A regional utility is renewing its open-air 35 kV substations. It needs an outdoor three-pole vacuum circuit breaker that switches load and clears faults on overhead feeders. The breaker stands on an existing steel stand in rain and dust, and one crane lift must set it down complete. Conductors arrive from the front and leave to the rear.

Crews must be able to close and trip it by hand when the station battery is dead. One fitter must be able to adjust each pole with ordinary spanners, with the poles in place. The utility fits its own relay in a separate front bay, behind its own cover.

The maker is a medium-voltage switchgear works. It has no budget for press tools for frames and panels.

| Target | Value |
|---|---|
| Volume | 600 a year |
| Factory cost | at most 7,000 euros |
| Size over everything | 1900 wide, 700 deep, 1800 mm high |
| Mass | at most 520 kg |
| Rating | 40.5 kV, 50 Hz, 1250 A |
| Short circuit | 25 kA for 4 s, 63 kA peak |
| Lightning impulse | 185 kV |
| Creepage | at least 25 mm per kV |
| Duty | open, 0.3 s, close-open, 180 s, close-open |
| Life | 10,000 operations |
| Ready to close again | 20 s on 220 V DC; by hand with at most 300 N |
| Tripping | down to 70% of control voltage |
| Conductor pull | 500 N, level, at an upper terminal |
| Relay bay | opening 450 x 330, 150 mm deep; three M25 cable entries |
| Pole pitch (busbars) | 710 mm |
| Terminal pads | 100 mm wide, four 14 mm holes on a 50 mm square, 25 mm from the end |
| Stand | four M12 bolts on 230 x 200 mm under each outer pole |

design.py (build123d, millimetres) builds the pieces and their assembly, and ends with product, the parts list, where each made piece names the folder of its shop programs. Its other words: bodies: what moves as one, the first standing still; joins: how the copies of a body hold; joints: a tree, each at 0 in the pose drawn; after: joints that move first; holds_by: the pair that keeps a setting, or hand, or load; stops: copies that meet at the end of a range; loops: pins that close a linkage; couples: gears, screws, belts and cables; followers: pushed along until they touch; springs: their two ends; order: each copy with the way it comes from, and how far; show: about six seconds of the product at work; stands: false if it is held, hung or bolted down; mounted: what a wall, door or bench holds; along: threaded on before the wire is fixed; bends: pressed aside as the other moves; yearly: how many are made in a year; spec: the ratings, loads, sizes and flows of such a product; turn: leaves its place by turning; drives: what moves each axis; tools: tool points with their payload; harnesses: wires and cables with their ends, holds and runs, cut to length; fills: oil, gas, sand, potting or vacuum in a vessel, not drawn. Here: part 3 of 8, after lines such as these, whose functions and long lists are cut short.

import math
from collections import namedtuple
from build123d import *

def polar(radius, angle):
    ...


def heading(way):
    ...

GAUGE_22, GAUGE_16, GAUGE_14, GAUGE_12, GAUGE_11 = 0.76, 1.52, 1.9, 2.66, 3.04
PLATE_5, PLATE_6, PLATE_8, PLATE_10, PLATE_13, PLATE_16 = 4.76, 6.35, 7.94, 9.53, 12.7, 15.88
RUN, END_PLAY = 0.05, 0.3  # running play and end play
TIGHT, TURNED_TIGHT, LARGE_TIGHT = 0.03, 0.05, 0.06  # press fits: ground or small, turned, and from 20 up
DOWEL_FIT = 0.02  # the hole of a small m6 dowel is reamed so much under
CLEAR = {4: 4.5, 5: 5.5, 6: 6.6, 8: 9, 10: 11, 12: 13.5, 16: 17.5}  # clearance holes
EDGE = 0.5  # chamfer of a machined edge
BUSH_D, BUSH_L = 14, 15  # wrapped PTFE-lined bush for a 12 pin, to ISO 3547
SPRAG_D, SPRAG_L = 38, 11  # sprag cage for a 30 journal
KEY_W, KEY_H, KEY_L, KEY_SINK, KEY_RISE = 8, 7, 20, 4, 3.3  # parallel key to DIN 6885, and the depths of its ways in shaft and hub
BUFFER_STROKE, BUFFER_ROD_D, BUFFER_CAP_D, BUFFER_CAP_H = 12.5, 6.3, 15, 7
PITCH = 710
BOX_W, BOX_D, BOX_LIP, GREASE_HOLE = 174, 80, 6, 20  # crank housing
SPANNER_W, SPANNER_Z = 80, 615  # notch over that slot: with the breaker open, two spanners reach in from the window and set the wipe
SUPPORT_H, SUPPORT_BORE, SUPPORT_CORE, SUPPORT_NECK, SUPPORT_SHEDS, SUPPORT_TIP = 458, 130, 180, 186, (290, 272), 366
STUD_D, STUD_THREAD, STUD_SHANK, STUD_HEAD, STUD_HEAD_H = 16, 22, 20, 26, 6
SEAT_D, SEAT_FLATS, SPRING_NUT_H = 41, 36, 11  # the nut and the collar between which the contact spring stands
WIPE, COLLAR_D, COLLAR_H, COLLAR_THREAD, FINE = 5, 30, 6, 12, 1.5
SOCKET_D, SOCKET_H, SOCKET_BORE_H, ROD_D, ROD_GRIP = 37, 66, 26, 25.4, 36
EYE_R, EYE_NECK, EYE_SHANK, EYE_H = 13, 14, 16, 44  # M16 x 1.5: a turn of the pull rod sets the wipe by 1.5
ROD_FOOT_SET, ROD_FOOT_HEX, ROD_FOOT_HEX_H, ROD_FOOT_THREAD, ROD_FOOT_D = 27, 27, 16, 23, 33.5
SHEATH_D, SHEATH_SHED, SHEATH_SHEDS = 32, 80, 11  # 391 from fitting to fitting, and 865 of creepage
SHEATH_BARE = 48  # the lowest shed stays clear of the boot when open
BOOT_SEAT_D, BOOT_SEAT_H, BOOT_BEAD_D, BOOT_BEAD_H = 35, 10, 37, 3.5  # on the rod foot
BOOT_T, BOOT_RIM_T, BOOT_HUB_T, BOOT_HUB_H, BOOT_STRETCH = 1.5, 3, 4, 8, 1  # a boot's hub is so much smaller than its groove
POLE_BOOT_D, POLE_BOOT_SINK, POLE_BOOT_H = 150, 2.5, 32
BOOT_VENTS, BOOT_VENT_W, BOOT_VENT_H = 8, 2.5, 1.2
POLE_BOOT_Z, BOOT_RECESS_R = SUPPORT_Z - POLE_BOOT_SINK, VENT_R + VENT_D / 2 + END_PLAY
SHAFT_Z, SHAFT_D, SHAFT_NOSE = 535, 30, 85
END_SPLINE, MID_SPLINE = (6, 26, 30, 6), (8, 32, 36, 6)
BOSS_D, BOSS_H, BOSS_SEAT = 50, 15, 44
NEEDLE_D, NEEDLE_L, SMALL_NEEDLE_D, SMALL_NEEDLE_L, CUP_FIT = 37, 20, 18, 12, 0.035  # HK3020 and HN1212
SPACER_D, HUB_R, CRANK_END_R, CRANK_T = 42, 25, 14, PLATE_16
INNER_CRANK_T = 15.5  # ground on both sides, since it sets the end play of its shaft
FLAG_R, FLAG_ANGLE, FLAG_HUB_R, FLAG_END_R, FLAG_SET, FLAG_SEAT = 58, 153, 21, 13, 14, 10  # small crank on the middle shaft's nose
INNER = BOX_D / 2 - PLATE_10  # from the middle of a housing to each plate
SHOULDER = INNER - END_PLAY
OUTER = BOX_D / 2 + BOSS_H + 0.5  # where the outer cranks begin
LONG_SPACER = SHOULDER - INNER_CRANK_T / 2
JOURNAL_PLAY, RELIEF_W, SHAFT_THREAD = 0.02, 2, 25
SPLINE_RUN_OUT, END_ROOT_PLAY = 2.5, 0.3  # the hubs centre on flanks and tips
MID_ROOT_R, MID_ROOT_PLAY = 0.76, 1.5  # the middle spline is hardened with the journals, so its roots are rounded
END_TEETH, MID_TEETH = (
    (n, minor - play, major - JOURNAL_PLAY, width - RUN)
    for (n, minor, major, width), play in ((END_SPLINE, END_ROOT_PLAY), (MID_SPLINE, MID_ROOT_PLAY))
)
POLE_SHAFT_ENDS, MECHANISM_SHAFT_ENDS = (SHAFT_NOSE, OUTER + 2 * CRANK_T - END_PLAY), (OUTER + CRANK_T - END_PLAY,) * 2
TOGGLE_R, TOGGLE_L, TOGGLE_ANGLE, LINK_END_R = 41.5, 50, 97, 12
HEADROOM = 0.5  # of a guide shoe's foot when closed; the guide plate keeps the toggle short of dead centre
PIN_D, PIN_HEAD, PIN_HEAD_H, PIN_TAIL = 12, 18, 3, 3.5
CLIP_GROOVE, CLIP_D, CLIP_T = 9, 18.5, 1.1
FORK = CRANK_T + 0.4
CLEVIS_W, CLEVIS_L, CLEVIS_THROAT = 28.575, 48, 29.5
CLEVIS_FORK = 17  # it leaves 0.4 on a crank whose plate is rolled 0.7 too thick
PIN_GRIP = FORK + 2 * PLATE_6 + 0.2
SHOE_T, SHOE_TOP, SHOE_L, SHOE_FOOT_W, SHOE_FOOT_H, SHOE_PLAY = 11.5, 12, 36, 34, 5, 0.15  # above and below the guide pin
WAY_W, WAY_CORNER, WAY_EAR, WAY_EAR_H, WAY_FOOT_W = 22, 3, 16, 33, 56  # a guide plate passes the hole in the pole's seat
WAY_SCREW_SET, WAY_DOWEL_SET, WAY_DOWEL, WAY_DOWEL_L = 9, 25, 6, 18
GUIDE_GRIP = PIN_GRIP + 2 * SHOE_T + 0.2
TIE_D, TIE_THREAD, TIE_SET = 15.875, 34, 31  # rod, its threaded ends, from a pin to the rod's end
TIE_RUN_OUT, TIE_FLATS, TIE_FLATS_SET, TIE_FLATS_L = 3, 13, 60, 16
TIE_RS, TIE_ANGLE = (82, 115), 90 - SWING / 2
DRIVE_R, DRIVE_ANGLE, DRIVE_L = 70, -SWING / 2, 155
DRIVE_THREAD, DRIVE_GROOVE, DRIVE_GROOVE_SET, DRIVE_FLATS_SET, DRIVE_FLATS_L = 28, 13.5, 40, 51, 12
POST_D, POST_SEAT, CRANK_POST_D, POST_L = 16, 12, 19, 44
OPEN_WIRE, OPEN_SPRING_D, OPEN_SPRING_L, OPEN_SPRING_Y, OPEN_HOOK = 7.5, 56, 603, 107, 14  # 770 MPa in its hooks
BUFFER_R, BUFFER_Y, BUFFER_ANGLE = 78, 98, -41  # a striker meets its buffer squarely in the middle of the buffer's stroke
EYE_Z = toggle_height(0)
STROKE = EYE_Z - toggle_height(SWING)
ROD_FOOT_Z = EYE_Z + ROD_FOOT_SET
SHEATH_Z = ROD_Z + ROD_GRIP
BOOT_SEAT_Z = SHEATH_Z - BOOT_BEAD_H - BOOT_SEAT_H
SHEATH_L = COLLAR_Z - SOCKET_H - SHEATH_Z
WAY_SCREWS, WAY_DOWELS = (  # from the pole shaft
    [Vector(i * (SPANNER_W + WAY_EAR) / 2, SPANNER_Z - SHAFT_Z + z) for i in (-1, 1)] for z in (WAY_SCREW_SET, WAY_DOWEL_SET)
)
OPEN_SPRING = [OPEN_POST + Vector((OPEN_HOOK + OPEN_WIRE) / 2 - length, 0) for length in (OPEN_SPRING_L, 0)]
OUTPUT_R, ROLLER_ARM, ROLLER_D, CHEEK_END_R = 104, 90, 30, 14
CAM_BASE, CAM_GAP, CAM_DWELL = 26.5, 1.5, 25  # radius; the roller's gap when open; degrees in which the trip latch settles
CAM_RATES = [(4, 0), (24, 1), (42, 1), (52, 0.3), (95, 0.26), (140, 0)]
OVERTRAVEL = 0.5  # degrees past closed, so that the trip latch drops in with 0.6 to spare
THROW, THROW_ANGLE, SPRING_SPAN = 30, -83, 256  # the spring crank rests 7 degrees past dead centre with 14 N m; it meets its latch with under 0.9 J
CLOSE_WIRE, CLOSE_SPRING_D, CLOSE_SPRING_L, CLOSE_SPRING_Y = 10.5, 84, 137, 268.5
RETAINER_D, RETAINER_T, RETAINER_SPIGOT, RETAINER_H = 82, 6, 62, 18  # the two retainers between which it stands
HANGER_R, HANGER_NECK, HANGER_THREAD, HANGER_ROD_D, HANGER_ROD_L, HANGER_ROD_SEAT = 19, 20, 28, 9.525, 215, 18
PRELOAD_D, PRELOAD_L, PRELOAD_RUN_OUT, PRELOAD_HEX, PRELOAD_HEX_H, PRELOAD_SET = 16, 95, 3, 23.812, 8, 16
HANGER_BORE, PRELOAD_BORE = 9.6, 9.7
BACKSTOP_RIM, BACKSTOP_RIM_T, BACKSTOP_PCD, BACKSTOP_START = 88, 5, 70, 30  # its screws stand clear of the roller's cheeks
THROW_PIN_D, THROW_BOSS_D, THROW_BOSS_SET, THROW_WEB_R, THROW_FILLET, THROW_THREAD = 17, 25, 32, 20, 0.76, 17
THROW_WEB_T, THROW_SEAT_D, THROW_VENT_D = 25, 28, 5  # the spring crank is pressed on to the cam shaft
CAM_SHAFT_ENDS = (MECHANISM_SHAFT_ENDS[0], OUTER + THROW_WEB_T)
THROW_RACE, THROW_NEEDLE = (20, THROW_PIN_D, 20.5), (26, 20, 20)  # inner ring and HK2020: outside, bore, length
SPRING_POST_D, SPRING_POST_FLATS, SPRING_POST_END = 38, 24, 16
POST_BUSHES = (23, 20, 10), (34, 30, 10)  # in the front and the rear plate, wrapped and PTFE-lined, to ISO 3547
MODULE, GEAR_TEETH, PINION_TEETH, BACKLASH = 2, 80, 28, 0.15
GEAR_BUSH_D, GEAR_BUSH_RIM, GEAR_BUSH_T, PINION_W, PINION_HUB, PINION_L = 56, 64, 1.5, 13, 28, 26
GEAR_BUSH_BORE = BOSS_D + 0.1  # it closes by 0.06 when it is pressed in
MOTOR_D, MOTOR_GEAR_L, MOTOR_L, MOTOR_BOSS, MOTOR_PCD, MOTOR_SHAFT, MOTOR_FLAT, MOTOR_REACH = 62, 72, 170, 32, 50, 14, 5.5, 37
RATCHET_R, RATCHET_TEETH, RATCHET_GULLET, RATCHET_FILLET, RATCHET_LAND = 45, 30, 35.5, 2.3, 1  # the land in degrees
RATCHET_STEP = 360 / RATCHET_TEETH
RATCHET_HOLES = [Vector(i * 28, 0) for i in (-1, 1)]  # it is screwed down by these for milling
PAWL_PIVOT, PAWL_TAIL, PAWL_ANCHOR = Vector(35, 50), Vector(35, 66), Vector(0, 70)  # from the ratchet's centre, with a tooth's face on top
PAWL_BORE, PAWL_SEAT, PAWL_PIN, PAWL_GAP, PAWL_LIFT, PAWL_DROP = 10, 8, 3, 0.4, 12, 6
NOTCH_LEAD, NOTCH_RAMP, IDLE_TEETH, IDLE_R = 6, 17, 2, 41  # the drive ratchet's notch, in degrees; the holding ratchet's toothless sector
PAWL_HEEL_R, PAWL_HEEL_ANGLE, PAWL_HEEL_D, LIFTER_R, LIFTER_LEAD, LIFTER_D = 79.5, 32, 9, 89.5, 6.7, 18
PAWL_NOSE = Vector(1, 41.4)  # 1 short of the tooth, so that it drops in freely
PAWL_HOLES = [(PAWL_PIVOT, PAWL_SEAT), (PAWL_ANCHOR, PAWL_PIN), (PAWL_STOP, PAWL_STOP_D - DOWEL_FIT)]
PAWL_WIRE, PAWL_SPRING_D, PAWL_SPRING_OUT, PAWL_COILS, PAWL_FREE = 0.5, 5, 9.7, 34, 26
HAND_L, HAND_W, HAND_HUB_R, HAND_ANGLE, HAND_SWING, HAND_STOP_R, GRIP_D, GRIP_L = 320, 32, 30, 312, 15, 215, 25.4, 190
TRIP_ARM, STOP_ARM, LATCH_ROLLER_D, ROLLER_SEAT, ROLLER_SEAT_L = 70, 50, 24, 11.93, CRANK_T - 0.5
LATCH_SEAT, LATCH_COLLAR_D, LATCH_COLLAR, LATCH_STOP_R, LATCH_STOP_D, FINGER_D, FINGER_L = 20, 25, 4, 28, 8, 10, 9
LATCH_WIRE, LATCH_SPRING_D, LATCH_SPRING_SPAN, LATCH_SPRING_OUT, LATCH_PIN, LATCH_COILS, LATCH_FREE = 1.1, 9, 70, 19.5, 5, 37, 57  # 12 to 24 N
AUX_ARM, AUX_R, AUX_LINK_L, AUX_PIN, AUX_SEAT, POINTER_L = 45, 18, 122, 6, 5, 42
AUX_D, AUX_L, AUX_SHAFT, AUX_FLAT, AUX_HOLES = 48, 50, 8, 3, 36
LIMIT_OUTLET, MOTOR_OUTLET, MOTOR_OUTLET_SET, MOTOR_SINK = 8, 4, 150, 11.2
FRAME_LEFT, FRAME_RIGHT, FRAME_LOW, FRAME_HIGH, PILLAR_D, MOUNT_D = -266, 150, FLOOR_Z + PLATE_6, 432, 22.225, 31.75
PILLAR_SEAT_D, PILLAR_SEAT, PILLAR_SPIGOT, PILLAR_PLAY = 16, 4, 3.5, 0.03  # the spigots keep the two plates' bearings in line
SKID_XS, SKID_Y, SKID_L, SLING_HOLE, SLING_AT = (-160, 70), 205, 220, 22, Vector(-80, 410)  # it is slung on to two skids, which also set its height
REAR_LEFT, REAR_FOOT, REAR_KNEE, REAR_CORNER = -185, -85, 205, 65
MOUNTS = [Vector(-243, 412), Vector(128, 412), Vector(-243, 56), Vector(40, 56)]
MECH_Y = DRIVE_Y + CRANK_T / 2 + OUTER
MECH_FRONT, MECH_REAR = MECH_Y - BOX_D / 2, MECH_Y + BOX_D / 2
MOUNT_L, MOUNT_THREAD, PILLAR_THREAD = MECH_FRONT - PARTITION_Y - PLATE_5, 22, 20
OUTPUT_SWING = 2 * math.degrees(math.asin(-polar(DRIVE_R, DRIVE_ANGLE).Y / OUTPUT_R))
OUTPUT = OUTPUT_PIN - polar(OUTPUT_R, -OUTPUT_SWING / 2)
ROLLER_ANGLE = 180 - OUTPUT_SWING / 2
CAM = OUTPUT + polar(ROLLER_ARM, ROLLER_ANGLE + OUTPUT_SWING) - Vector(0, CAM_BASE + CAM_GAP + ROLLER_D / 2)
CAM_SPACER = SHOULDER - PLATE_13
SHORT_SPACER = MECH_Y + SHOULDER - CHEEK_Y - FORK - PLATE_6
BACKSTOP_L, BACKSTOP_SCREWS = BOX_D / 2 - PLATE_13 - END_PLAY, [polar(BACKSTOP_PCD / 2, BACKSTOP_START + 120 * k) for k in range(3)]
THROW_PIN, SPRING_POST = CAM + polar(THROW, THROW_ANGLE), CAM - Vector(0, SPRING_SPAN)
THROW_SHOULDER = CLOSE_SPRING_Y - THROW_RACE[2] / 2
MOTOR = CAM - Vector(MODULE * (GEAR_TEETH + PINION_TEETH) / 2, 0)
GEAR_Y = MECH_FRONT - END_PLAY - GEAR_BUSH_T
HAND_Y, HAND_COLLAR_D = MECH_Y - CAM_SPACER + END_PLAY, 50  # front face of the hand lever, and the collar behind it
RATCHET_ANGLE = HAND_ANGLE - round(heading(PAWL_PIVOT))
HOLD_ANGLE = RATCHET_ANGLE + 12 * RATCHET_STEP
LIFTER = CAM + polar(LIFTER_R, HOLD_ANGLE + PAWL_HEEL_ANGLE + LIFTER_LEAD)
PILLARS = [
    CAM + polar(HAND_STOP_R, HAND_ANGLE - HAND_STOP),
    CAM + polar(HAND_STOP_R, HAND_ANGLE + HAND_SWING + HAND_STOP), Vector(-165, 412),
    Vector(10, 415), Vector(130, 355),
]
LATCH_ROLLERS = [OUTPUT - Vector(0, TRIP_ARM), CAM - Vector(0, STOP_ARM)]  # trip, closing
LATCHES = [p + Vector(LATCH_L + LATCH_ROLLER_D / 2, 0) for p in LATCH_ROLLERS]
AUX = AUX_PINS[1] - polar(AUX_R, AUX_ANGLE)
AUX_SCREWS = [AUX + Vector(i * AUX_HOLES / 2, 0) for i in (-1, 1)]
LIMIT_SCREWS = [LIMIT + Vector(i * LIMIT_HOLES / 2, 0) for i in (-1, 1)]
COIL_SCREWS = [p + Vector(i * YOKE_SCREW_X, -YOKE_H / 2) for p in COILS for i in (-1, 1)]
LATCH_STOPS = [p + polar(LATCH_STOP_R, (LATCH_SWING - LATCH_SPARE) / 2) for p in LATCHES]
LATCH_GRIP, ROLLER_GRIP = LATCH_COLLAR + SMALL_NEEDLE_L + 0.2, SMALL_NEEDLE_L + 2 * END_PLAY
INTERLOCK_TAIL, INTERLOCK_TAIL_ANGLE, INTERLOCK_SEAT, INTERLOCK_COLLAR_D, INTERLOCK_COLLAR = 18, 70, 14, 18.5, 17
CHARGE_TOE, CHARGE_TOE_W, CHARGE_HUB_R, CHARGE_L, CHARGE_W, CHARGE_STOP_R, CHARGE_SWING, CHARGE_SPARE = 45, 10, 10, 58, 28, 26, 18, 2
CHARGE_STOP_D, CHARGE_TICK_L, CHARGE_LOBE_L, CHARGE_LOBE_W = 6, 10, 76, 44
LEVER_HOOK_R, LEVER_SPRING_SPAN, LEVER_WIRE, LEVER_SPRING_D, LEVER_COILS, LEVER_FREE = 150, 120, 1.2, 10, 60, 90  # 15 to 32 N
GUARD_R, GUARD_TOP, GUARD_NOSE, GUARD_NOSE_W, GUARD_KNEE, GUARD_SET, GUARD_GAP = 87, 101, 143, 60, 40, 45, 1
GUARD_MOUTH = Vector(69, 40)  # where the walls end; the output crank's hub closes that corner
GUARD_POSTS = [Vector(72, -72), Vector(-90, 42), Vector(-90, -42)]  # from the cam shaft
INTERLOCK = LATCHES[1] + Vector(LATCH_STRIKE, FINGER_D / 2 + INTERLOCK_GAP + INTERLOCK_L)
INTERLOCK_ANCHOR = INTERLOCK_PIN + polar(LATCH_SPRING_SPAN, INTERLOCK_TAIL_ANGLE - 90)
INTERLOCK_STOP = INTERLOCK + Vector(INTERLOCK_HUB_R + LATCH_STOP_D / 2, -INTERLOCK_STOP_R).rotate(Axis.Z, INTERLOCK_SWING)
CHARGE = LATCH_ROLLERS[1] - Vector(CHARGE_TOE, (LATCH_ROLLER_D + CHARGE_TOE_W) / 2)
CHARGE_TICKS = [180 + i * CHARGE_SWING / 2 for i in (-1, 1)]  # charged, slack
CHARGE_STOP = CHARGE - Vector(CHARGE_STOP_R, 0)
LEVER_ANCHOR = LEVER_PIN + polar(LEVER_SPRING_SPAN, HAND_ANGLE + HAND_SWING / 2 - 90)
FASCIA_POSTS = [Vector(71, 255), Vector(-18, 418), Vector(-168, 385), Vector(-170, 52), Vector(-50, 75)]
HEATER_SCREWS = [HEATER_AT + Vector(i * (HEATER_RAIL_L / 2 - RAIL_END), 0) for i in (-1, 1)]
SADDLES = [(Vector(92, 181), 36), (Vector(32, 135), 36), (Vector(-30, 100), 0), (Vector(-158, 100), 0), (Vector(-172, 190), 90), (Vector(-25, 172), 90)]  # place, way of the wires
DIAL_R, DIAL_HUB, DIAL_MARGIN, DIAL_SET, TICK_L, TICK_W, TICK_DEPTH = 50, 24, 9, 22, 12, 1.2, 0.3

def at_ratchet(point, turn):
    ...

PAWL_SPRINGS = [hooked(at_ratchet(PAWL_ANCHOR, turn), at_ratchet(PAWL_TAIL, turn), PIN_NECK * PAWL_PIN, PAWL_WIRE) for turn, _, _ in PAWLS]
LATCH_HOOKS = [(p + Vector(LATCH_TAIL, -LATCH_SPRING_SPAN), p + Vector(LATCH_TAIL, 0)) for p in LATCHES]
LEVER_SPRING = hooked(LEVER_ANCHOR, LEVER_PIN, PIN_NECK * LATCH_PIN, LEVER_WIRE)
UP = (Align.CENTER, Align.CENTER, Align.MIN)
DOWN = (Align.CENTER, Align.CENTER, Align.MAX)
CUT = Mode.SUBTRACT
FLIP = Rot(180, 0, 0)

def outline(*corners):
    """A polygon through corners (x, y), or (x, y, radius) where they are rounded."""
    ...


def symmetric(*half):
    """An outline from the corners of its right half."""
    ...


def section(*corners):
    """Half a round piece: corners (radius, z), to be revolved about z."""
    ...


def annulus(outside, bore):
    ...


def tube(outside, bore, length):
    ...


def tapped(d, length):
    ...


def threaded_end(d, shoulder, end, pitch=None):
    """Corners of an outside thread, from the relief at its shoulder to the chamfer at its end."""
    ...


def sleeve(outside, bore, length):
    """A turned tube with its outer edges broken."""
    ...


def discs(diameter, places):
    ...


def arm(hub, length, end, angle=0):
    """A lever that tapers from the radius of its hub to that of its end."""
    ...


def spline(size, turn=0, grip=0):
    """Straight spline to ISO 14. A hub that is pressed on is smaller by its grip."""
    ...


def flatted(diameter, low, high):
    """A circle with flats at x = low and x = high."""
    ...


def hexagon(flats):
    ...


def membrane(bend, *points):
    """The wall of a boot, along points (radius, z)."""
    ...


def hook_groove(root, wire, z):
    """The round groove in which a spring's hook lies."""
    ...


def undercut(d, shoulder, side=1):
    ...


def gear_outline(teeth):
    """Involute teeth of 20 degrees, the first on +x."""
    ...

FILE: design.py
def make_spring_collar():
    with BuildPart() as collar:
        revolve(section((0, 0), *threaded_end(COLLAR_D, 0, -COLLAR_THREAD, FINE), (0, -COLLAR_THREAD)), Axis.Z)
        extrude(flatted(SEAT_D, -SEAT_FLATS / 2, SEAT_FLATS / 2), COLLAR_H)
        Hole(STUD_SHANK / 2)
    return collar.part


def crimp_sleeve(outside, mouth, inward):
    """Corners of the end of a fitting that is crimped on the pull rod."""
    r, floor = ROD_D / 2, mouth + inward * ROD_GRIP
    return [(outside / 2, mouth, 3), (r + EDGE, mouth), (r, mouth + inward * 1.5), (r, floor), (0, floor)]


def make_rod_socket():
    r = SOCKET_D / 2
    with BuildPart() as socket:
        revolve(section((0, 0), (r - EDGE, 0), (r, -EDGE), *crimp_sleeve(SOCKET_D, -SOCKET_H, 1)), Axis.Z)
        Hole((COLLAR_D - FINE) / 2, SOCKET_BORE_H)
        Hole(COLLAR_D / 2, COLLAR_THREAD + FINE)  # M30 x 1.5
    return socket.part


def make_pull_rod():
    with BuildPart() as rod:
        Cylinder(ROD_D / 2, SHEATH_L + 2 * ROD_GRIP, align=UP)
    return rod.part


def make_rod_sheath():
    r, tip, pitch = SHEATH_D / 2, SHEATH_SHED / 2, (SHEATH_L - SHEATH_BARE) / SHEATH_SHEDS
    heights = [SHEATH_BARE + k * pitch for k in range(SHEATH_SHEDS)]
    sheds = [p for z in heights for p in ((r, z - 2, 2), (tip, z - 2, 0.8), (tip, z, 0.8), (r, z + 4, 2))]
    with BuildPart() as sheath:
        revolve(section((ROD_D / 2, 0), (r, 0), *sheds, (r, SHEATH_L), (ROD_D / 2, SHEATH_L)), Axis.Z)
    return sheath.part


def make_rod_foot():
    """It is crimped below its two beads, between which the boot is clipped."""
    r, bead, seat = ROD_FOOT_D / 2, BOOT_BEAD_D / 2, BOOT_SEAT_Z - ROD_FOOT_Z
    with BuildPart() as foot:
        revolve(section(
            (0, ROD_FOOT_HEX_H), (r, ROD_FOOT_HEX_H), (r, seat - 2.5), (bead, seat - 1), *crimp_sleeve(BOOT_BEAD_D, SHEATH_Z - ROD_FOOT_Z, -1),
        ), Axis.Z)
        extrude(Plane.XY.offset(seat) * annulus(BOOT_BEAD_D + 1, BOOT_SEAT_D), BOOT_SEAT_H, mode=CUT)
        extrude(hexagon(ROD_FOOT_HEX), ROD_FOOT_HEX_H)
        Hole(EYE_SHANK / 2)  # M16 x 1.5
    return foot.part


def threaded_eye(r, thickness, bore, neck, shank, top, pitch=None):
    with BuildPart() as eye:
        revolve(section((0, neck), *threaded_end(shank, neck, top, pitch), (0, top)), Axis.Z)
        with BuildSketch(Plane.XZ):
            Circle(r)
            Rectangle(2 * r, neck, align=(Align.CENTER, Align.MIN))
            Circle(bore / 2, mode=CUT)
        extrude(amount=thickness / 2, both=True)
    return eye.part


def make_rod_eye():
    return threaded_eye(EYE_R, CRANK_T, BUSH_D, EYE_NECK, EYE_SHANK, EYE_H, FINE)


def make_pole_boot():
    """The porcelain clamps its rim in the seat, and its fold rolls with the pull rod. The pole breathes through the grooves in the rim, to its drier."""
    bore, rim, hub, low = (BOOT_SEAT_D - BOOT_STRETCH) / 2, SUPPORT_BORE / 2 + 1, BOOT_SEAT_Z - POLE_BOOT_Z, BOOT_T / 2 + 0.1
    with BuildPart() as boot:
        revolve(membrane(3, (rim + 1, low), (rim - 7, low), (rim - 12, POLE_BOOT_H), (bore + 18, POLE_BOOT_H), (bore + 2, hub + BOOT_SEAT_H - 2)), Axis.Z)
        extrude(annulus(POLE_BOOT_D, 2 * rim), BOOT_RIM_T)
        extrude(Plane.XY.offset(hub) * annulus(2 * (bore + BOOT_HUB_T), 2 * bore), BOOT_SEAT_H)
        with BuildSketch(Plane.XY.offset(BOOT_RIM_T)):
            with PolarLocations(rim - 1, BOOT_VENTS):
                Rectangle(POLE_BOOT_D / 2, BOOT_VENT_W, align=(Align.MIN, Align.CENTER))
        extrude(amount=-BOOT_VENT_H, mode=CUT)
    return boot.part


# Shafts, cranks and rods


def shaft_blank(front, rear, rear_shoulder=SHOULDER, seat=0):
    """As turned, with a grinding relief at each shoulder; z runs to the front. Each end has a run-out for its spline, unless the rear one is a seat."""
    r, collar, root, teeth = (SHAFT_D - JOURNAL_PLAY) / 2, MID_TEETH[2] / 2, END_TEETH[1] / 2 - 0.1, OUTER + SPLINE_RUN_OUT

    def half(end, shoulder, plain=0):
        journal = [(collar, shoulder), (r - 0.3, shoulder), (r - 0.3, shoulder + RELIEF_W), (r, shoulder + RELIEF_W), (r, OUTER)]
        if plain:
            return [*journal, (plain, OUTER), (plain, end - 1.5), (plain - 0.3, end), (0, end)]
        return [*journal, (root, OUTER), (root, teeth), (r, teeth), (r, end - 1), (r - 1, end), (0, end)]

    with BuildPart() as blank:
        revolve(section(*half(front, SHOULDER), *[(x, -z) for x, z in half(rear, rear_shoulder, seat / 2)[::-1]]), Axis.Z)
        add(Pos(0, 0, front) * tapped(12, SHAFT_THREAD), mode=CUT)
        if seat:
            revolve(undercut(seat, -OUTER, -1), Axis.Z, mode=CUT)
        else:
            add(Pos(0, 0, -rear) * FLIP * tapped(12, SHAFT_THREAD), mode=CUT)
    return blank.part


def splined_shaft(front, rear, rear_shoulder=SHOULDER, seat=0):
    """Splined at its ends and in the middle, with a journal on each side."""
    with BuildPart() as shaft:
        with BuildSketch() as teeth:
            add(spline(MID_TEETH))
            fillet([v for v in teeth.vertices() if Vector(v).length < MID_SPLINE[1] / 2], MID_ROOT_R)
        extrude(amount=SHOULDER, both=True)
        with Locations((0, 0, OUTER)):
            Cylinder(SHAFT_D / 2, OUTER + (rear if seat else OUTER), align=DOWN)
        extrude(spline(END_TEETH), max(front, rear), both=True)
        add(shaft_blank(front, rear, rear_shoulder, seat), mode=Mode.INTERSECT)
    return shaft.part


def make_pole_shaft():
    return splined_shaft(*POLE_SHAFT_ENDS)


def make_mechanism_shaft():
    return splined_shaft(*MECHANISM_SHAFT_ENDS)


def crank_keyway():
    """The floor of the keyway in the cam shaft."""
    return Plane.XZ.offset(THROW_SEAT_D / 2 - KEY_SINK) * Pos(0, -OUTER - (THROW_WEB_T + KEY_L - KEY_W) / 2) * arm(KEY_W / 2, KEY_L - KEY_W, KEY_W / 2, 90)


def make_cam_shaft():
    """Its rear journal runs on to the cam, for the sprag clutch; its rear end is the spring crank's seat."""
    with BuildPart() as shaft:
        add(splined_shaft(*CAM_SHAFT_ENDS, PLATE_13, THROW_SEAT_D + LARGE_TIGHT))
        extrude(crank_keyway(), KEY_H, mode=CUT)
    return shaft.part


def make_bearing_cap():
    lip, bore, seat, floor = SHAFT_D / 2 + 0.5, (NEEDLE_D - CUP_FIT) / 2, (BOSS_SEAT + LARGE_TIGHT) / 2, BOSS_H - NEEDLE_L - 0.5
    with BuildPart() as cap:
        revolve(section(
            (lip, -PLATE_10), (seat - 0.3, -PLATE_10), (seat, 1 - PLATE_10), (seat, 0), ((BOSS_D - RUN) / 2, 0),
            ((BOSS_D - RUN) / 2, BOSS_H, 1), (bore + 0.3, BOSS_H), (bore, BOSS_H - EDGE), (bore, floor), (lip, floor),
        ), Axis.Z)
    return cap.part


def make_backstop_cap():
    """Holds the cam shaft's rear bearing, and is the outer race of the sprags that catch the shaft, with 150 N m at most, where it has swung out after closing."""
    r, bore, rim, under = (BOSS_D - RUN) / 2, (NEEDLE_D - CUP_FIT) / 2, BACKSTOP_RIM / 2, -PLATE_10 - BACKSTOP_RIM_T
    lip, race, floor, pocket = SHAFT_D / 2 + 1, SPRAG_D / 2, BOSS_H - NEEDLE_L - EDGE, SPRAG_L + EDGE - BACKSTOP_L
    relief = [(r - 0.3, -PLATE_10), (r - 0.3, RELIEF_W - PLATE_10), (r, RELIEF_W - PLATE_10)]
    with BuildPart() as cap:
        revolve(section(
            (race + 0.3, -BACKSTOP_L), (BOSS_D / 2, -BACKSTOP_L, 1), (BOSS_D / 2, under, 1), (rim, under), (rim, -PLATE_10), *relief,
            (r, BOSS_H - 1), (r - 1, BOSS_H), (bore + 0.3, BOSS_H), (bore, BOSS_H - EDGE),
            (bore, floor), (lip, floor), (lip, pocket), (race, pocket), (race, EDGE - BACKSTOP_L),
        ), Axis.Z)
        with Locations(*BACKSTOP_SCREWS):
            Hole(CLEAR[8] / 2)
    return cap.part


def make_long_spacer():
    return sleeve(SPACER_D, MID_SPLINE[2] + RUN, LONG_SPACER)


def make_lever_spacer():
    """The hand lever turns on it, between its collar and the ratchet."""
    with BuildPart() as spacer:
        add(sleeve(SPACER_D, MID_SPLINE[2] + RUN, CAM_SPACER))
        add(sleeve(HAND_COLLAR_D, MID_SPLINE[2] + RUN, CAM_SPACER - PLATE_8 - END_PLAY - RUN))
    return spacer.part


def make_cheek_spacer():
    return sleeve(SPACER_D, MID_SPLINE[2] + RUN, FORK)


def make_short_spacer():
    return sleeve(SPACER_D, MID_SPLINE[2] + RUN, SHORT_SPACER)


def guide_plate_outline():
    """Its two ears stand beside the spanners' notch; its origin is the pole shaft."""
    inside, out, notch = SPANNER_W / 2, SPANNER_W / 2 + WAY_EAR, SPANNER_Z - SHAFT_Z
    top = notch + WAY_EAR_H
    return symmetric((WAY_FOOT_W / 2, SPACER_D / 2 + 1, 3), (out, notch - WAY_EAR, 10), (out, top, 3), (inside, top, 3), (inside, notch, 3))


def guide_way():
    """The way for a shoe, and under it the room whose floor and roof stop the shoe's foot."""
    way, room, sole = WAY_W / 2, SHOE_FOOT_W / 2 + 3, EYE_Z - SHAFT_Z - SHOE_L
    roof = sole + SHOE_FOOT_H + HEADROOM
    return symmetric(*[(*p, WAY_CORNER) for p in ((room, sole - STROKE), (room, roof), (way, roof), (way, SPANNER_Z - SHAFT_Z + 5))])


def make_guide_plate():
    with BuildPart() as plate:
        with BuildSketch():
            add(guide_plate_outline())
            add(guide_way(), mode=CUT)
            add(discs(6, WAY_SCREWS), mode=CUT)  # M6
            add(discs(WAY_DOWEL - DOWEL_FIT, WAY_DOWELS), mode=CUT)
        extrude(amount=PLATE_10)
    return plate.part


def make_guide_shoe():
    """Takes the toggle's side thrust, 270 N at most, from the guide pin to its way."""
    w, foot, instep = (WAY_W - SHOE_PLAY) / 2, SHOE_FOOT_W / 2, SHOE_FOOT_H - SHOE_L
    with BuildPart() as shoe:
        extrude(symmetric((foot, -SHOE_L, 1), (foot, instep), (w, instep, WAY_CORNER), (w, SHOE_TOP, 2)), SHOE_T)
        Hole(PIN_D / 2)
    return shoe.part


def crank(holes, angle, size=END_SPLINE, thickness=CRANK_T, hub=HUB_R, end=CRANK_END_R, pin=PIN_D, grip=0):
    """A flat crank with pin holes along x, its spline cut so that it stands at angle on its shaft."""
    with BuildPart() as lever:
        with BuildSketch():
            add(arm(hub, max(holes), end))
            add(spline(size, -angle, grip), mode=CUT)
            add(discs(pin, [(r, 0) for r in holes]), mode=CUT)
        extrude(amount=thickness)
    return lever.part


def make_inner_crank():
    return crank([TOGGLE_R], TOGGLE_ANGLE, MID_SPLINE, INNER_CRANK_T, hub=HUB_R + 2, end=LINK_END_R, pin=BUSH_D)


def make_tie_crank():
    return crank(TIE_RS, TIE_ANGLE, pin=BUSH_D)


def make_drive_crank():
    return crank([DRIVE_R], DRIVE_ANGLE, pin=BUSH_D)


def make_buffer_crank():
    return crank([BUFFER_R], BUFFER_ANGLE, end=LINK_END_R)


def make_indicator_crank():
    return crank([FLAG_R], FLAG_ANGLE, thickness=PLATE_10, hub=FLAG_HUB_R, end=FLAG_END_R, pin=FLAG_SEAT, grip=RUN + TIGHT)


def make_output_crank():
    return crank([OUTPUT_R], -OUTPUT_SWING / 2, pin=BUSH_D)


def make_roller_cheek():
    return crank([ROLLER_ARM], ROLLER_ANGLE, MID_SPLINE, PLATE_6, HUB_R + 3, CHEEK_END_R)


def shoulder_stud(seat, seat_l, journal, journal_l, head, head_h):
    """A headed stud whose shoulder lies on z = 0; the seat below it is pressed in."""
    s, j, top = (seat + TIGHT) / 2, journal / 2, journal_l + head_h
    with BuildPart() as stud:
        revolve(section(
            (0, -seat_l), (s - 0.2, -seat_l), (s, 0.6 - seat_l), (s, 0), (j, 0), (j, journal_l),
            (head / 2, journal_l), (head / 2, top - EDGE), (head / 2 - EDGE, top), (0, top),
        ), Axis.Z)
    return stud.part


def make_indicator_pin():
    return shoulder_stud(FLAG_SEAT, PLATE_10 - 0.5, PIN_D, 6, 20, 3)


def make_toggle_link():
    with BuildPart() as link:
        extrude(arm(LINK_END_R, TOGGLE_L, LINK_END_R), PLATE_6)
        with Locations((0, 0), (TOGGLE_L, 0)):
            Hole(PIN_D / 2)
    return link.part


def clip_end(grip):
    """The end of a 12 pin, with its groove for a DIN 6799 clip."""
    r, root, past = (PIN_D - RUN) / 2, CLIP_GROOVE / 2, grip + CLIP_T + 0.05
    return [(r, grip), (root, grip), (root, past), (r, past), (r, grip + PIN_TAIL - 0.8), (r - 0.5, grip + PIN_TAIL), (0, grip + PIN_TAIL)]


def headed_pin(grip):
    with BuildPart() as pin:
        revolve(section(
            (0, -PIN_HEAD_H), (PIN_HEAD / 2 - EDGE, -PIN_HEAD_H), (PIN_HEAD / 2, EDGE - PIN_HEAD_H),
            (PIN_HEAD / 2, 0), ((PIN_D - RUN) / 2, 0), *clip_end(grip),
        ), Axis.Z)
        revolve(undercut(PIN_D - RUN, 0), Axis.Z, mode=CUT)
    return pin.part


def make_link_pin():
    return headed_pin(PIN_GRIP)


def make_guide_pin():
    return headed_pin(GUIDE_GRIP)


def make_clevis():
    with BuildPart() as clevis:
        with BuildSketch(Plane.XZ):
            Circle(CLEVIS_W / 2)
            Rectangle(CLEVIS_W, CLEVIS_L, align=(Align.CENTER, Align.MIN))
            Circle(PIN_D / 2, mode=CUT)
        extrude(amount=CLEVIS_W / 2, both=True)
        Box(2 * CLEVIS_W, CLEVIS_FORK, 2 * CLEVIS_THROAT, mode=CUT)
        with Locations((0, 0, CLEVIS_L)):
            Hole(6, CLEVIS_L - CLEVIS_THROAT)  # M12
    return clevis.part


def link_rod(span, threads, flats, flats_l):
    """A rod between pins span apart. Its M12 is left-handed at the first end, so that it is set in place by its spanner flats."""
    length, r = span - 2 * TIE_SET, TIE_D / 2
    with BuildPart() as rod:
        revolve(section(
            (0, 0), (5, 0), (6, 1), (6, threads), (r, threads + 2), (r, length - threads - 2),
            (6, length - threads), (6, length - 1), (5, length), (0, length),
        ), Axis.Z)
        with Locations((0, 0, flats)), GridLocations(TIE_FLATS + 4, 0, 2, 1):
            Box(4, TIE_D, flats_l, align=UP, mode=CUT)
    return rod.part


def make_tie_rod():
    return link_rod(PITCH, TIE_THREAD, TIE_FLATS_SET, TIE_FLATS_L)

def make_drive_rod():
    """With the breaker open, its flats and its lock nut stand above the beam's floor; it sets the gap between cam and roller."""
    with BuildPart() as rod:
        add(link_rod(DRIVE_L, DRIVE_THREAD, DRIVE_FLATS_SET, DRIVE_FLATS_L))
        extrude(Plane.XY.offset(DRIVE_GROOVE_SET) * annulus(TIE_D + 1, DRIVE_GROOVE), BOOT_HUB_H, mode=CUT)
    return rod.part


def post(d, seat, length):
    s = (seat + TIGHT) / 2
    with BuildPart() as pin:
        revolve(section(
            (0, 0.5 - CRANK_T), (s - 0.3, 0.5 - CRANK_T), (s, 1.5 - CRANK_T), (s, 0), (d / 2, 0),
            (d / 2, length - EDGE), (d / 2 - EDGE, length), (0, length),
        ), Axis.Z)
        revolve(undercut(2 * s, 0, -1), Axis.Z, mode=CUT)
    return pin.part


def make_buffer_striker():
    return post(POST_D, POST_SEAT, BUFFER_Y + BUFFER_CAP_D / 2 + 2 - OUTER - 2 * CRANK_T)


def make_crank_post():
    with BuildPart() as pin:
        add(post(CRANK_POST_D, BUSH_D, POST_L))
        revolve(hook_groove(OPEN_HOOK, OPEN_WIRE, OPEN_SPRING_Y - OUTER - CRANK_T), Axis.Z, mode=CUT)
    return pin.part


def coil_spring(outside, wire, ends):
    """A tension spring between the wire centres of its hooks."""
    length, r = (ends[1] - ends[0]).length, (outside - wire) / 2
    with BuildPart() as spring:
        with BuildLine(Plane.XZ):
            Line((r, 2 * r), (r, r))
            CenterArc((0, r), r, 0, -200)
        with BuildSketch(Plane.XY.offset(2 * r)), Locations((r, 0)):
            Circle(0.49 * wire)
        sweep()
        split(bisect_by=Plane.XY)
        mirror(about=Plane.XY.offset(length / 2))
        extrude(Plane.XY.offset(2 * r - wire / 2) * annulus(outside, outside - 2 * wire), length - 4 * r + wire)
    return spring.part


def make_opening_spring():
    return coil_spring(OPEN_SPRING_D, OPEN_WIRE, OPEN_SPRING)


# Spring mechanism


def make_front_plate():
    with BuildPart() as plate:
        with BuildSketch():
            add(outline((FRAME_LEFT, FRAME_LOW, 10), (FRAME_RIGHT, FRAME_LOW, 10), (FRAME_RIGHT, FRAME_HIGH, 10), (FRAME_LEFT, FRAME_HIGH, 10)))
            add(discs(BOSS_SEAT, [OUTPUT, CAM]), mode=CUT)
            add(discs(CLEAR[12], MOUNTS), mode=CUT)
            add(discs(CLEAR[10], PILLARS), mode=CUT)
            add(discs(POST_BUSHES[0][0], [SPRING_POST]), mode=CUT)
            add(discs(PAWL_SEAT, [LIFTER]), mode=CUT)
            add(discs(MOTOR_BOSS + 0.1, [MOTOR]), mode=CUT)
            for place, d in PAWL_HOLES:
                add(discs(d, [at_ratchet(place, HOLD_ANGLE)]), mode=CUT)
            add(discs(LATCH_PIN, [LEVER_ANCHOR]), mode=CUT)
            add(discs(4, [*HEATER_SCREWS, *[CAM + p for p in GUARD_POSTS]]), mode=CUT)  # M4
        extrude(amount=PLATE_10)
        extrude(discs(PILLAR_SEAT_D, PILLARS), PILLAR_SEAT, mode=CUT)
        with Locations((MOTOR.X, MOTOR.Y, PLATE_10)), PolarLocations(MOTOR_PCD / 2, 4, 45):
            CounterSinkHole(CLEAR[5] / 2, MOTOR_SINK / 2, counter_sink_angle=90)
    return plate.part


def make_rear_plate():
    """Cut away for the hand lever's grip and for a mounting bolt; its lobe carries the ticks of the charge pointer."""
    rim = [
        (REAR_LEFT, FRAME_LOW), (REAR_FOOT, FRAME_LOW), (FRAME_RIGHT, REAR_KNEE),
        (FRAME_RIGHT, FRAME_HIGH - REAR_CORNER), (FRAME_RIGHT - REAR_CORNER, FRAME_HIGH),
        (REAR_LEFT, FRAME_HIGH),
    ]
    left, high, low = CHARGE.X - CHARGE_LOBE_L, CHARGE.Y + CHARGE_LOBE_W / 2, CHARGE.Y - CHARGE_LOBE_W / 2
    with BuildPart() as plate:
        with BuildSketch():
            add(outline(*[(x, z, 10) for x, z in [*rim, (REAR_LEFT, high), (left, high), (left, low), (REAR_LEFT, low)]]))
            add(discs(BOSS_SEAT, [OUTPUT]), mode=CUT)
            add(discs(BOSS_D, [CAM]), mode=CUT)
            add(discs(8, [CAM + p for p in BACKSTOP_SCREWS]), mode=CUT)  # M8
            add(discs(CLEAR[10], PILLARS), mode=CUT)
            add(discs(POST_BUSHES[1][0], [SPRING_POST]), mode=CUT)
            add(discs(SLING_HOLE, [SLING_AT]), mode=CUT)
            add(discs(6, FASCIA_POSTS), mode=CUT)  # M6
            add(discs(LATCH_SEAT, LATCHES), mode=CUT)
            add(discs(INTERLOCK_SEAT, [INTERLOCK]), mode=CUT)
            add(discs(PAWL_SEAT, [CHARGE]), mode=CUT)
            add(discs(LATCH_STOP_D - TIGHT, [*LATCH_STOPS, INTERLOCK_STOP]), mode=CUT)
            add(discs(CHARGE_STOP_D - DOWEL_FIT, [CHARGE_STOP]), mode=CUT)
            add(discs(LATCH_PIN, [*[a for a, _ in LATCH_HOOKS], INTERLOCK_ANCHOR]), mode=CUT)
            add(discs(5, COIL_SCREWS), mode=CUT)  # M5
            add(discs(4, [*LIMIT_SCREWS, *[p for p, _ in SADDLES]]), mode=CUT)  # M4
            SlotCenterPoint(AUX + polar(REAR_CORNER, 45), AUX, AUX_SHAFT + 2, mode=CUT)  # the auxiliary switch is wired outside, and slides in here
            add(discs(CLEAR[4], AUX_SCREWS), mode=CUT)
        extrude(amount=PLATE_10)
        extrude(Plane.XY.offset(PLATE_10) * discs(PILLAR_SEAT_D, PILLARS), -PILLAR_SEAT, mode=CUT)
        with BuildSketch():
            with Locations(CHARGE), PolarLocations(CHARGE_L + CHARGE_TICK_L / 2, 2, CHARGE_TICKS[0], CHARGE_SWING, endpoint=True):
                Rectangle(CHARGE_TICK_L, TICK_W)
        extrude(amount=TICK_DEPTH, mode=CUT)
    return plate.part


def make_pillar():
    r, spigot, end = PILLAR_D / 2, (PILLAR_SEAT_D - PILLAR_PLAY) / 2, INNER + PILLAR_SPIGOT
    with BuildPart() as pillar:
        revolve(section((0, 0), (r, 0), (r, INNER - EDGE), (r - EDGE, INNER), (spigot, INNER), (spigot, end - EDGE), (spigot - EDGE, end), (0, end)), Axis.Z)
        revolve(undercut(2 * spigot, INNER), Axis.Z, mode=CUT)
        with Locations((0, 0, end)):
            add(tapped(10, PILLAR_THREAD + PILLAR_SPIGOT), mode=CUT)
        mirror(about=Plane.XY)
    return pillar.part


def spring_post_blank():
    r, small, large = SPRING_POST_D / 2, *[(bore - RUN) / 2 for _, bore, _ in POST_BUSHES]
    step, collar, end = PLATE_10 + 2, BOX_D + RUN, CLOSE_SPRING_Y - MECH_FRONT + SPRING_POST_END
    with BuildPart() as blank:
        revolve(section(
            (0, -END_PLAY), (small - EDGE, -END_PLAY), (small, EDGE - END_PLAY), (small, step, 1), (large - 1, step), (large, step + 1),
            (large, collar), (r, collar), (r, end, 1.5), (0, end),
        ), Axis.Z)
        add(Pos(0, 0, -END_PLAY) * FLIP * tapped(12, SHAFT_THREAD), mode=CUT)
    return blank.part


def make_spring_post():
    """Rocks in a bush of each plate. The preload screw stands in its flats."""
    screw = CLOSE_SPRING_Y - MECH_FRONT
    with BuildPart() as post:
        add(spring_post_blank())
        with Locations((0, 0, screw)), GridLocations(SPRING_POST_FLATS + SPRING_POST_D, 0, 2, 1):
            Box(SPRING_POST_D, SPRING_POST_D, 2 * SPRING_POST_END, mode=CUT)
        extrude(Plane.YZ * discs(PRELOAD_D, [(0, screw)]), SPRING_POST_D, both=True, mode=CUT)  # M16
    return post.part


def make_preload_screw():
    """Presses the closing spring up from its free length, and sets the closing speed. The hanger's rod slides in its bore."""
    r = PRELOAD_D / 2
    with BuildPart() as screw:
        revolve(section((0, 0), (r, 0), (r, PRELOAD_L - 1.5), (r - 1.5, PRELOAD_L), (0, PRELOAD_L)), Axis.Z)  # M16
        extrude(hexagon(PRELOAD_HEX), -PRELOAD_HEX_H)
        Hole(PRELOAD_BORE / 2)
    return screw.part


def make_spring_hanger():
    """Takes the closing spring's push to the crank pin's needle bearing."""
    top = HANGER_NECK + HANGER_THREAD
    with BuildPart() as hanger:
        add(threaded_eye(HANGER_R, THROW_NEEDLE[2], THROW_NEEDLE[0] - CUP_FIT, HANGER_NECK, PRELOAD_D, top))
        with Locations((0, 0, top)):
            Hole(HANGER_BORE / 2, HANGER_ROD_SEAT)
    return hanger.part


def make_hanger_rod():
    """Keeps the two retainers in line as the spring swings; it would buckle under 16 kN."""
    return make_dowel(HANGER_ROD_D, HANGER_ROD_L)


def make_spring_retainer():
    r, spigot = RETAINER_D / 2, RETAINER_SPIGOT / 2
    with BuildPart() as retainer:
        revolve(section((0, 0), (r, 0), (r, RETAINER_T), (spigot, RETAINER_T, 0.5), (spigot, RETAINER_H - 3), (spigot - 2, RETAINER_H), (0, RETAINER_H)), Axis.Z)
        Hole(PRELOAD_D / 2)  # M16
    return retainer.part


def make_closing_spring():
    return tube(CLOSE_SPRING_D, CLOSE_SPRING_D - 2 * CLOSE_WIRE, CLOSE_SPRING_L)


def make_spring_crank():
    """Web, boss and crank pin are one piece. The press fit grips with 150 MPa, where the overhung spring presses with 71; the key sets the angle."""
    boss, flank = THROW_SHOULDER - MECH_Y - CAM_SHAFT_ENDS[1], LATCH_ROLLERS[1] - THROW_PIN
    end = boss + THROW_RACE[2] - END_PLAY
    with BuildPart() as lever:
        with BuildSketch():
            add(arm(HUB_R, THROW, THROW_WEB_R, THROW_ANGLE))
            add(arm(HUB_R, STOP_ARM, CRANK_END_R, -90))
            with Locations(THROW_PIN - CAM):
                add(arm(THROW_WEB_R, flank.length, CRANK_END_R, heading(flank)))
            Circle(THROW_SEAT_D / 2, mode=CUT)
            Rectangle(KEY_W, THROW_SEAT_D / 2 + KEY_RISE, align=(Align.CENTER, Align.MAX), mode=CUT)
            add(discs(THROW_VENT_D, [(0, -STOP_ARM)]), mode=CUT)  # for the air, and for a drift
        extrude(amount=THROW_WEB_T)
        extrude(discs(THROW_BOSS_D, [polar(THROW_BOSS_SET, THROW_ANGLE)]), -boss)
        fillet(lever.edges(Select.LAST).filter_by(GeomType.CIRCLE).sort_by(Axis.Z)[-1], THROW_FILLET)
        extrude(discs(THROW_PIN_D, [THROW_PIN - CAM]), -end)
        add(Pos(THROW_PIN - CAM - (0, 0, end)) * FLIP * tapped(8, THROW_THREAD), mode=CUT)
        with Locations((0, -STOP_ARM, THROW_WEB_T)):
            Hole(ROLLER_SEAT / 2, ROLLER_SEAT_L)
    return lever.part


def make_latch_crank():
    with BuildPart() as lever:
        add(crank([TRIP_ARM], -90, pin=ROLLER_SEAT))
        with Locations((AUX_ARM, 0)):
            Hole(AUX_SEAT / 2)
    return lever.part


def cam_lift(turn):
    spans = [(min(max(turn - a, 0), b - a), b - a, first, last) for (a, first), (b, last) in zip(CAM_RATES, CAM_RATES[1:])]
    return sum(run * (first + (last - first) * run / span / 2) for run, span, first, last in spans)


def output_opened(turn):
    """The angle from closed at which the output lever's roller lies on the cam, when that has turned so far."""
    start = OUTPUT_SWING + math.degrees(CAM_GAP / ROLLER_ARM)
    return start - (start + OVERTRAVEL) * cam_lift(turn) / cam_lift(360)


def cam_point(turn):
    def centre(t):
        return (OUTPUT + polar(ROLLER_ARM, ROLLER_ANGLE + output_opened(t)) - CAM).rotate(Axis.Z, -t)

    way = (centre(turn + 0.01) - centre(turn - 0.01)).normalized()
    return centre(turn) + way.rotate(Axis.Z, -90) * ROLLER_D / 2


def make_cam():
    turns = [turn for turn, _ in CAM_RATES]
    rise = [cam_point(a + (b - a) * k / 6) for a, b in zip(turns, turns[1:]) for k in range(6)] + [cam_point(turns[-1])]
    nose = cam_point(turns[-1] + CAM_DWELL)
    heel = polar(CAM_BASE, heading(nose))
    with BuildPart() as cam:
        with BuildSketch() as plan:
            with BuildLine():
                for k in range(0, len(rise) - 1, 2):
                    ThreePointArc(*rise[k : k + 3])
                ThreePointArc(rise[-1], cam_point(turns[-1] + CAM_DWELL / 2), nose)
                Line(nose, heel)
                ThreePointArc(heel, (-CAM_BASE, 0), rise[0])
            make_face()
            fillet([v for v in plan.vertices() if min((Vector(v) - p).length for p in (nose, heel)) < 1e-3], 4)
            add(spline(MID_SPLINE), mode=CUT)
        extrude(amount=PLATE_13)
    return cam.part


def make_cam_roller():
    return sleeve(ROLLER_D, SMALL_NEEDLE_D - CUP_FIT, CRANK_T)


def make_latch_roller():
    return sleeve(LATCH_ROLLER_D, SMALL_NEEDLE_D - CUP_FIT, SMALL_NEEDLE_L)


def make_roller_stud():
    """Seat and journal are ground as one, so that no shoulder lies where it is bent most."""
    r, end, top = (ROLLER_SEAT + TIGHT) / 2, -ROLLER_SEAT_L, ROLLER_GRIP + 1.5
    with BuildPart() as stud:
        revolve(section((0, end), (r - 0.2, end), (r, end + 0.6), (r, ROLLER_GRIP), (10, ROLLER_GRIP), (10, top - EDGE), (10 - EDGE, top), (0, top)), Axis.Z)
        revolve(undercut(2 * r, ROLLER_GRIP, -1), Axis.Z, mode=CUT)
    return stud.part


def ratchet_tooth(face):
    gullet = polar(RATCHET_GULLET, face)
    return (gullet.X, gullet.Y, RATCHET_FILLET), polar(RATCHET_R, face), polar(RATCHET_R, face + RATCHET_LAND)


def ratchet(rim, size, thickness):
    with BuildPart() as wheel:
        with BuildSketch():
            add(rim)
            add(spline(size, -RATCHET_ANGLE), mode=CUT)
            add(discs(CLEAR[6], RATCHET_HOLES), mode=CUT)
        extrude(amount=thickness)
    return wheel.part


def make_drive_ratchet():
    """It has one notch. Once the pawl is lifted out of that, a motor that runs on drives nothing."""
    face = 90 + HOLD_ANGLE - RATCHET_ANGLE + NOTCH_LEAD
    with BuildSketch() as rim:
        with BuildLine():
            notch = FilletPolyline(polar(RATCHET_R, face - NOTCH_RAMP), polar(RATCHET_GULLET, face), polar(RATCHET_R, face), radius=RATCHET_FILLET)
            ThreePointArc(notch @ 1, polar(-RATCHET_R, face), notch @ 0)
        make_face()
    return ratchet(rim.sketch, END_SPLINE, CRANK_T)


def make_holding_ratchet():
    """By its last, shorter tooth the hand lever takes the crank over dead centre. Then the lever's pawl idles on a sector without teeth."""
    teeth = [ratchet_tooth(90 + turn) for turn in (HAND_SWING, *[k * RATCHET_STEP for k in range(IDLE_TEETH, RATCHET_TEETH)])]
    return ratchet(outline(polar(IDLE_R, 90), *[corner for tooth in teeth for corner in tooth]), MID_SPLINE, PLATE_13)


def make_pawl(heel=False):
    nose = [PAWL_NOSE, Vector(14, 46.2), Vector(28, 44.5), Vector(35, 58), Vector(14, 56), Vector(PAWL_NOSE.X, RATCHET_R + 2)]
    with BuildPart() as pawl:
        with BuildSketch() as plan:
            add(arm(9, (PAWL_TAIL - PAWL_PIVOT).length, 4.5, 90))
            add(outline(*[p - PAWL_PIVOT for p in nose]))
            fillet(plan.vertices().sort_by_distance((-7, 7, 0))[0], 3)
            if heel:
                reach = polar(PAWL_HEEL_R, PAWL_HEEL_ANGLE) - PAWL_PIVOT
                add(arm(9, reach.length, PAWL_HEEL_D / 2, heading(reach)))
                fillet(plan.vertices().sort_by_distance((7, 7, 0))[0], 3)
            Circle(PAWL_BORE / 2, mode=CUT)
            add(discs(PAWL_PIN, [PAWL_TAIL - PAWL_PIVOT]), mode=CUT)
        extrude(amount=PLATE_6)
    return pawl.part


def make_driving_pawl():
    return make_pawl(heel=True)


def make_pawl_lifter():
    """Treads on the driving pawl's heel between dead centre and the closing latch."""
    return shoulder_stud(PAWL_SEAT, PLATE_10 - 0.5, PIN_D, MECH_FRONT - GEAR_Y + PLATE_13 + 1, LIFTER_D, PLATE_6)


def make_pawl_stud():
    return shoulder_stud(PAWL_SEAT, PLATE_8 - 0.5, PAWL_BORE - RUN, PLATE_6 + PAWL_GAP + 0.2, 14, 2)


def make_pawl_spring():
    return coil_spring(PAWL_SPRING_D, PAWL_WIRE, PAWL_SPRINGS[0])


def make_charging_gear():
    with BuildPart() as gear:
        with BuildSketch():
            add(gear_outline(GEAR_TEETH))
            Circle(GEAR_BUSH_D / 2, mode=CUT)
            for place, d in PAWL_HOLES:
                add(discs(d, [place.rotate(Axis.Z, HOLD_ANGLE)]), mode=CUT)
        extrude(amount=PLATE_13)
    return gear.part


def make_gear_bush():
    with BuildPart() as bush:
        Cylinder(GEAR_BUSH_RIM / 2, GEAR_BUSH_T, align=DOWN)
        Cylinder((GEAR_BUSH_D + LARGE_TIGHT) / 2, GEAR_Y - MECH_Y + OUTER - END_PLAY, align=UP)
        chamfer(bush.edges().sort_by(Axis.Z)[-1], EDGE)
        Hole(GEAR_BUSH_BORE / 2)
    return bush.part


def make_pinion():
    with BuildPart() as pinion:
        extrude(gear_outline(PINION_TEETH), PINION_W)
        Cylinder(PINION_HUB / 2, PINION_L, align=UP)
        extrude(flatted(MOTOR_SHAFT, -MOTOR_SHAFT, MOTOR_FLAT + RUN), PINION_L, mode=CUT)
        extrude(Plane.YZ * discs(6, [(0, (PINION_W + PINION_L) / 2)]), PINION_HUB, mode=CUT)  # M6
    return pinion.part


def make_gear_guard():
    """A tray over gear, pinion and driving pawl; it lies on its floor, and so is seen from the rear."""
    t, w = GAUGE_16, GUARD_NOSE_W / 2
    r, top, nose = GUARD_R - 2 * t, GUARD_TOP - 2 * t, GUARD_NOSE - 2 * t
    corners = [Vector(p) for p in ((-r, GUARD_MOUTH.Y), (-r, -r), (GUARD_KNEE, -r), (nose, -w), (nose, w), (GUARD_KNEE, r), (0, top), (-GUARD_MOUTH.X, top))]
    wall = outline((-t, 0), (2 * t, 0, 2 * t), (2 * t, GUARD_SET + t - GUARD_GAP), (t, GUARD_SET + t - GUARD_GAP), (t, t, t), (-t, t))
    with BuildPart() as guard:
        extrude(outline(*corners, (-r, top, 5)), t)
        for a, b in zip(corners, corners[1:]):
            way = (b - a).normalized()
            extrude(Plane(b - GUARD_GAP * way, way.rotate(Axis.Z, -90), -way) * wall, (b - a).length - 2 * GUARD_GAP)
        with Locations(*[(-p.X, p.Y) for p in GUARD_POSTS]):
            Hole(CLEAR[4] / 2)
    return guard.part


def make_hand_lever():
    turn = RATCHET_ANGLE - HAND_ANGLE
    with BuildPart() as lever:
        with BuildSketch():
            add(arm(HAND_W / 2, HAND_L, HAND_W / 2))
            add(arm(HAND_HUB_R, PAWL_ANCHOR.length, CRANK_END_R, heading(PAWL_ANCHOR) + turn))
            Circle(SPACER_D / 2 + RUN, mode=CUT)
            for place, d in PAWL_HOLES:
                add(discs(d, [place.rotate(Axis.Z, turn)]), mode=CUT)
            add(discs(LATCH_PIN, [(LEVER_HOOK_R, 0)]), mode=CUT)
            add(discs(CLEAR[10], [(HAND_L, 0)]), mode=CUT)
        extrude(amount=PLATE_8)
    return lever.part


def make_hand_grip():
    with BuildPart() as grip:
        revolve(section((0, 0), (GRIP_D / 2, 0), (GRIP_D / 2, GRIP_L, 6), (0, GRIP_L)), Axis.Z)
        add(FLIP * tapped(10, PILLAR_THREAD), mode=CUT)
    return grip.part


def make_lever_spring():
    return coil_spring(LEVER_SPRING_D, LEVER_WIRE, LEVER_SPRING)
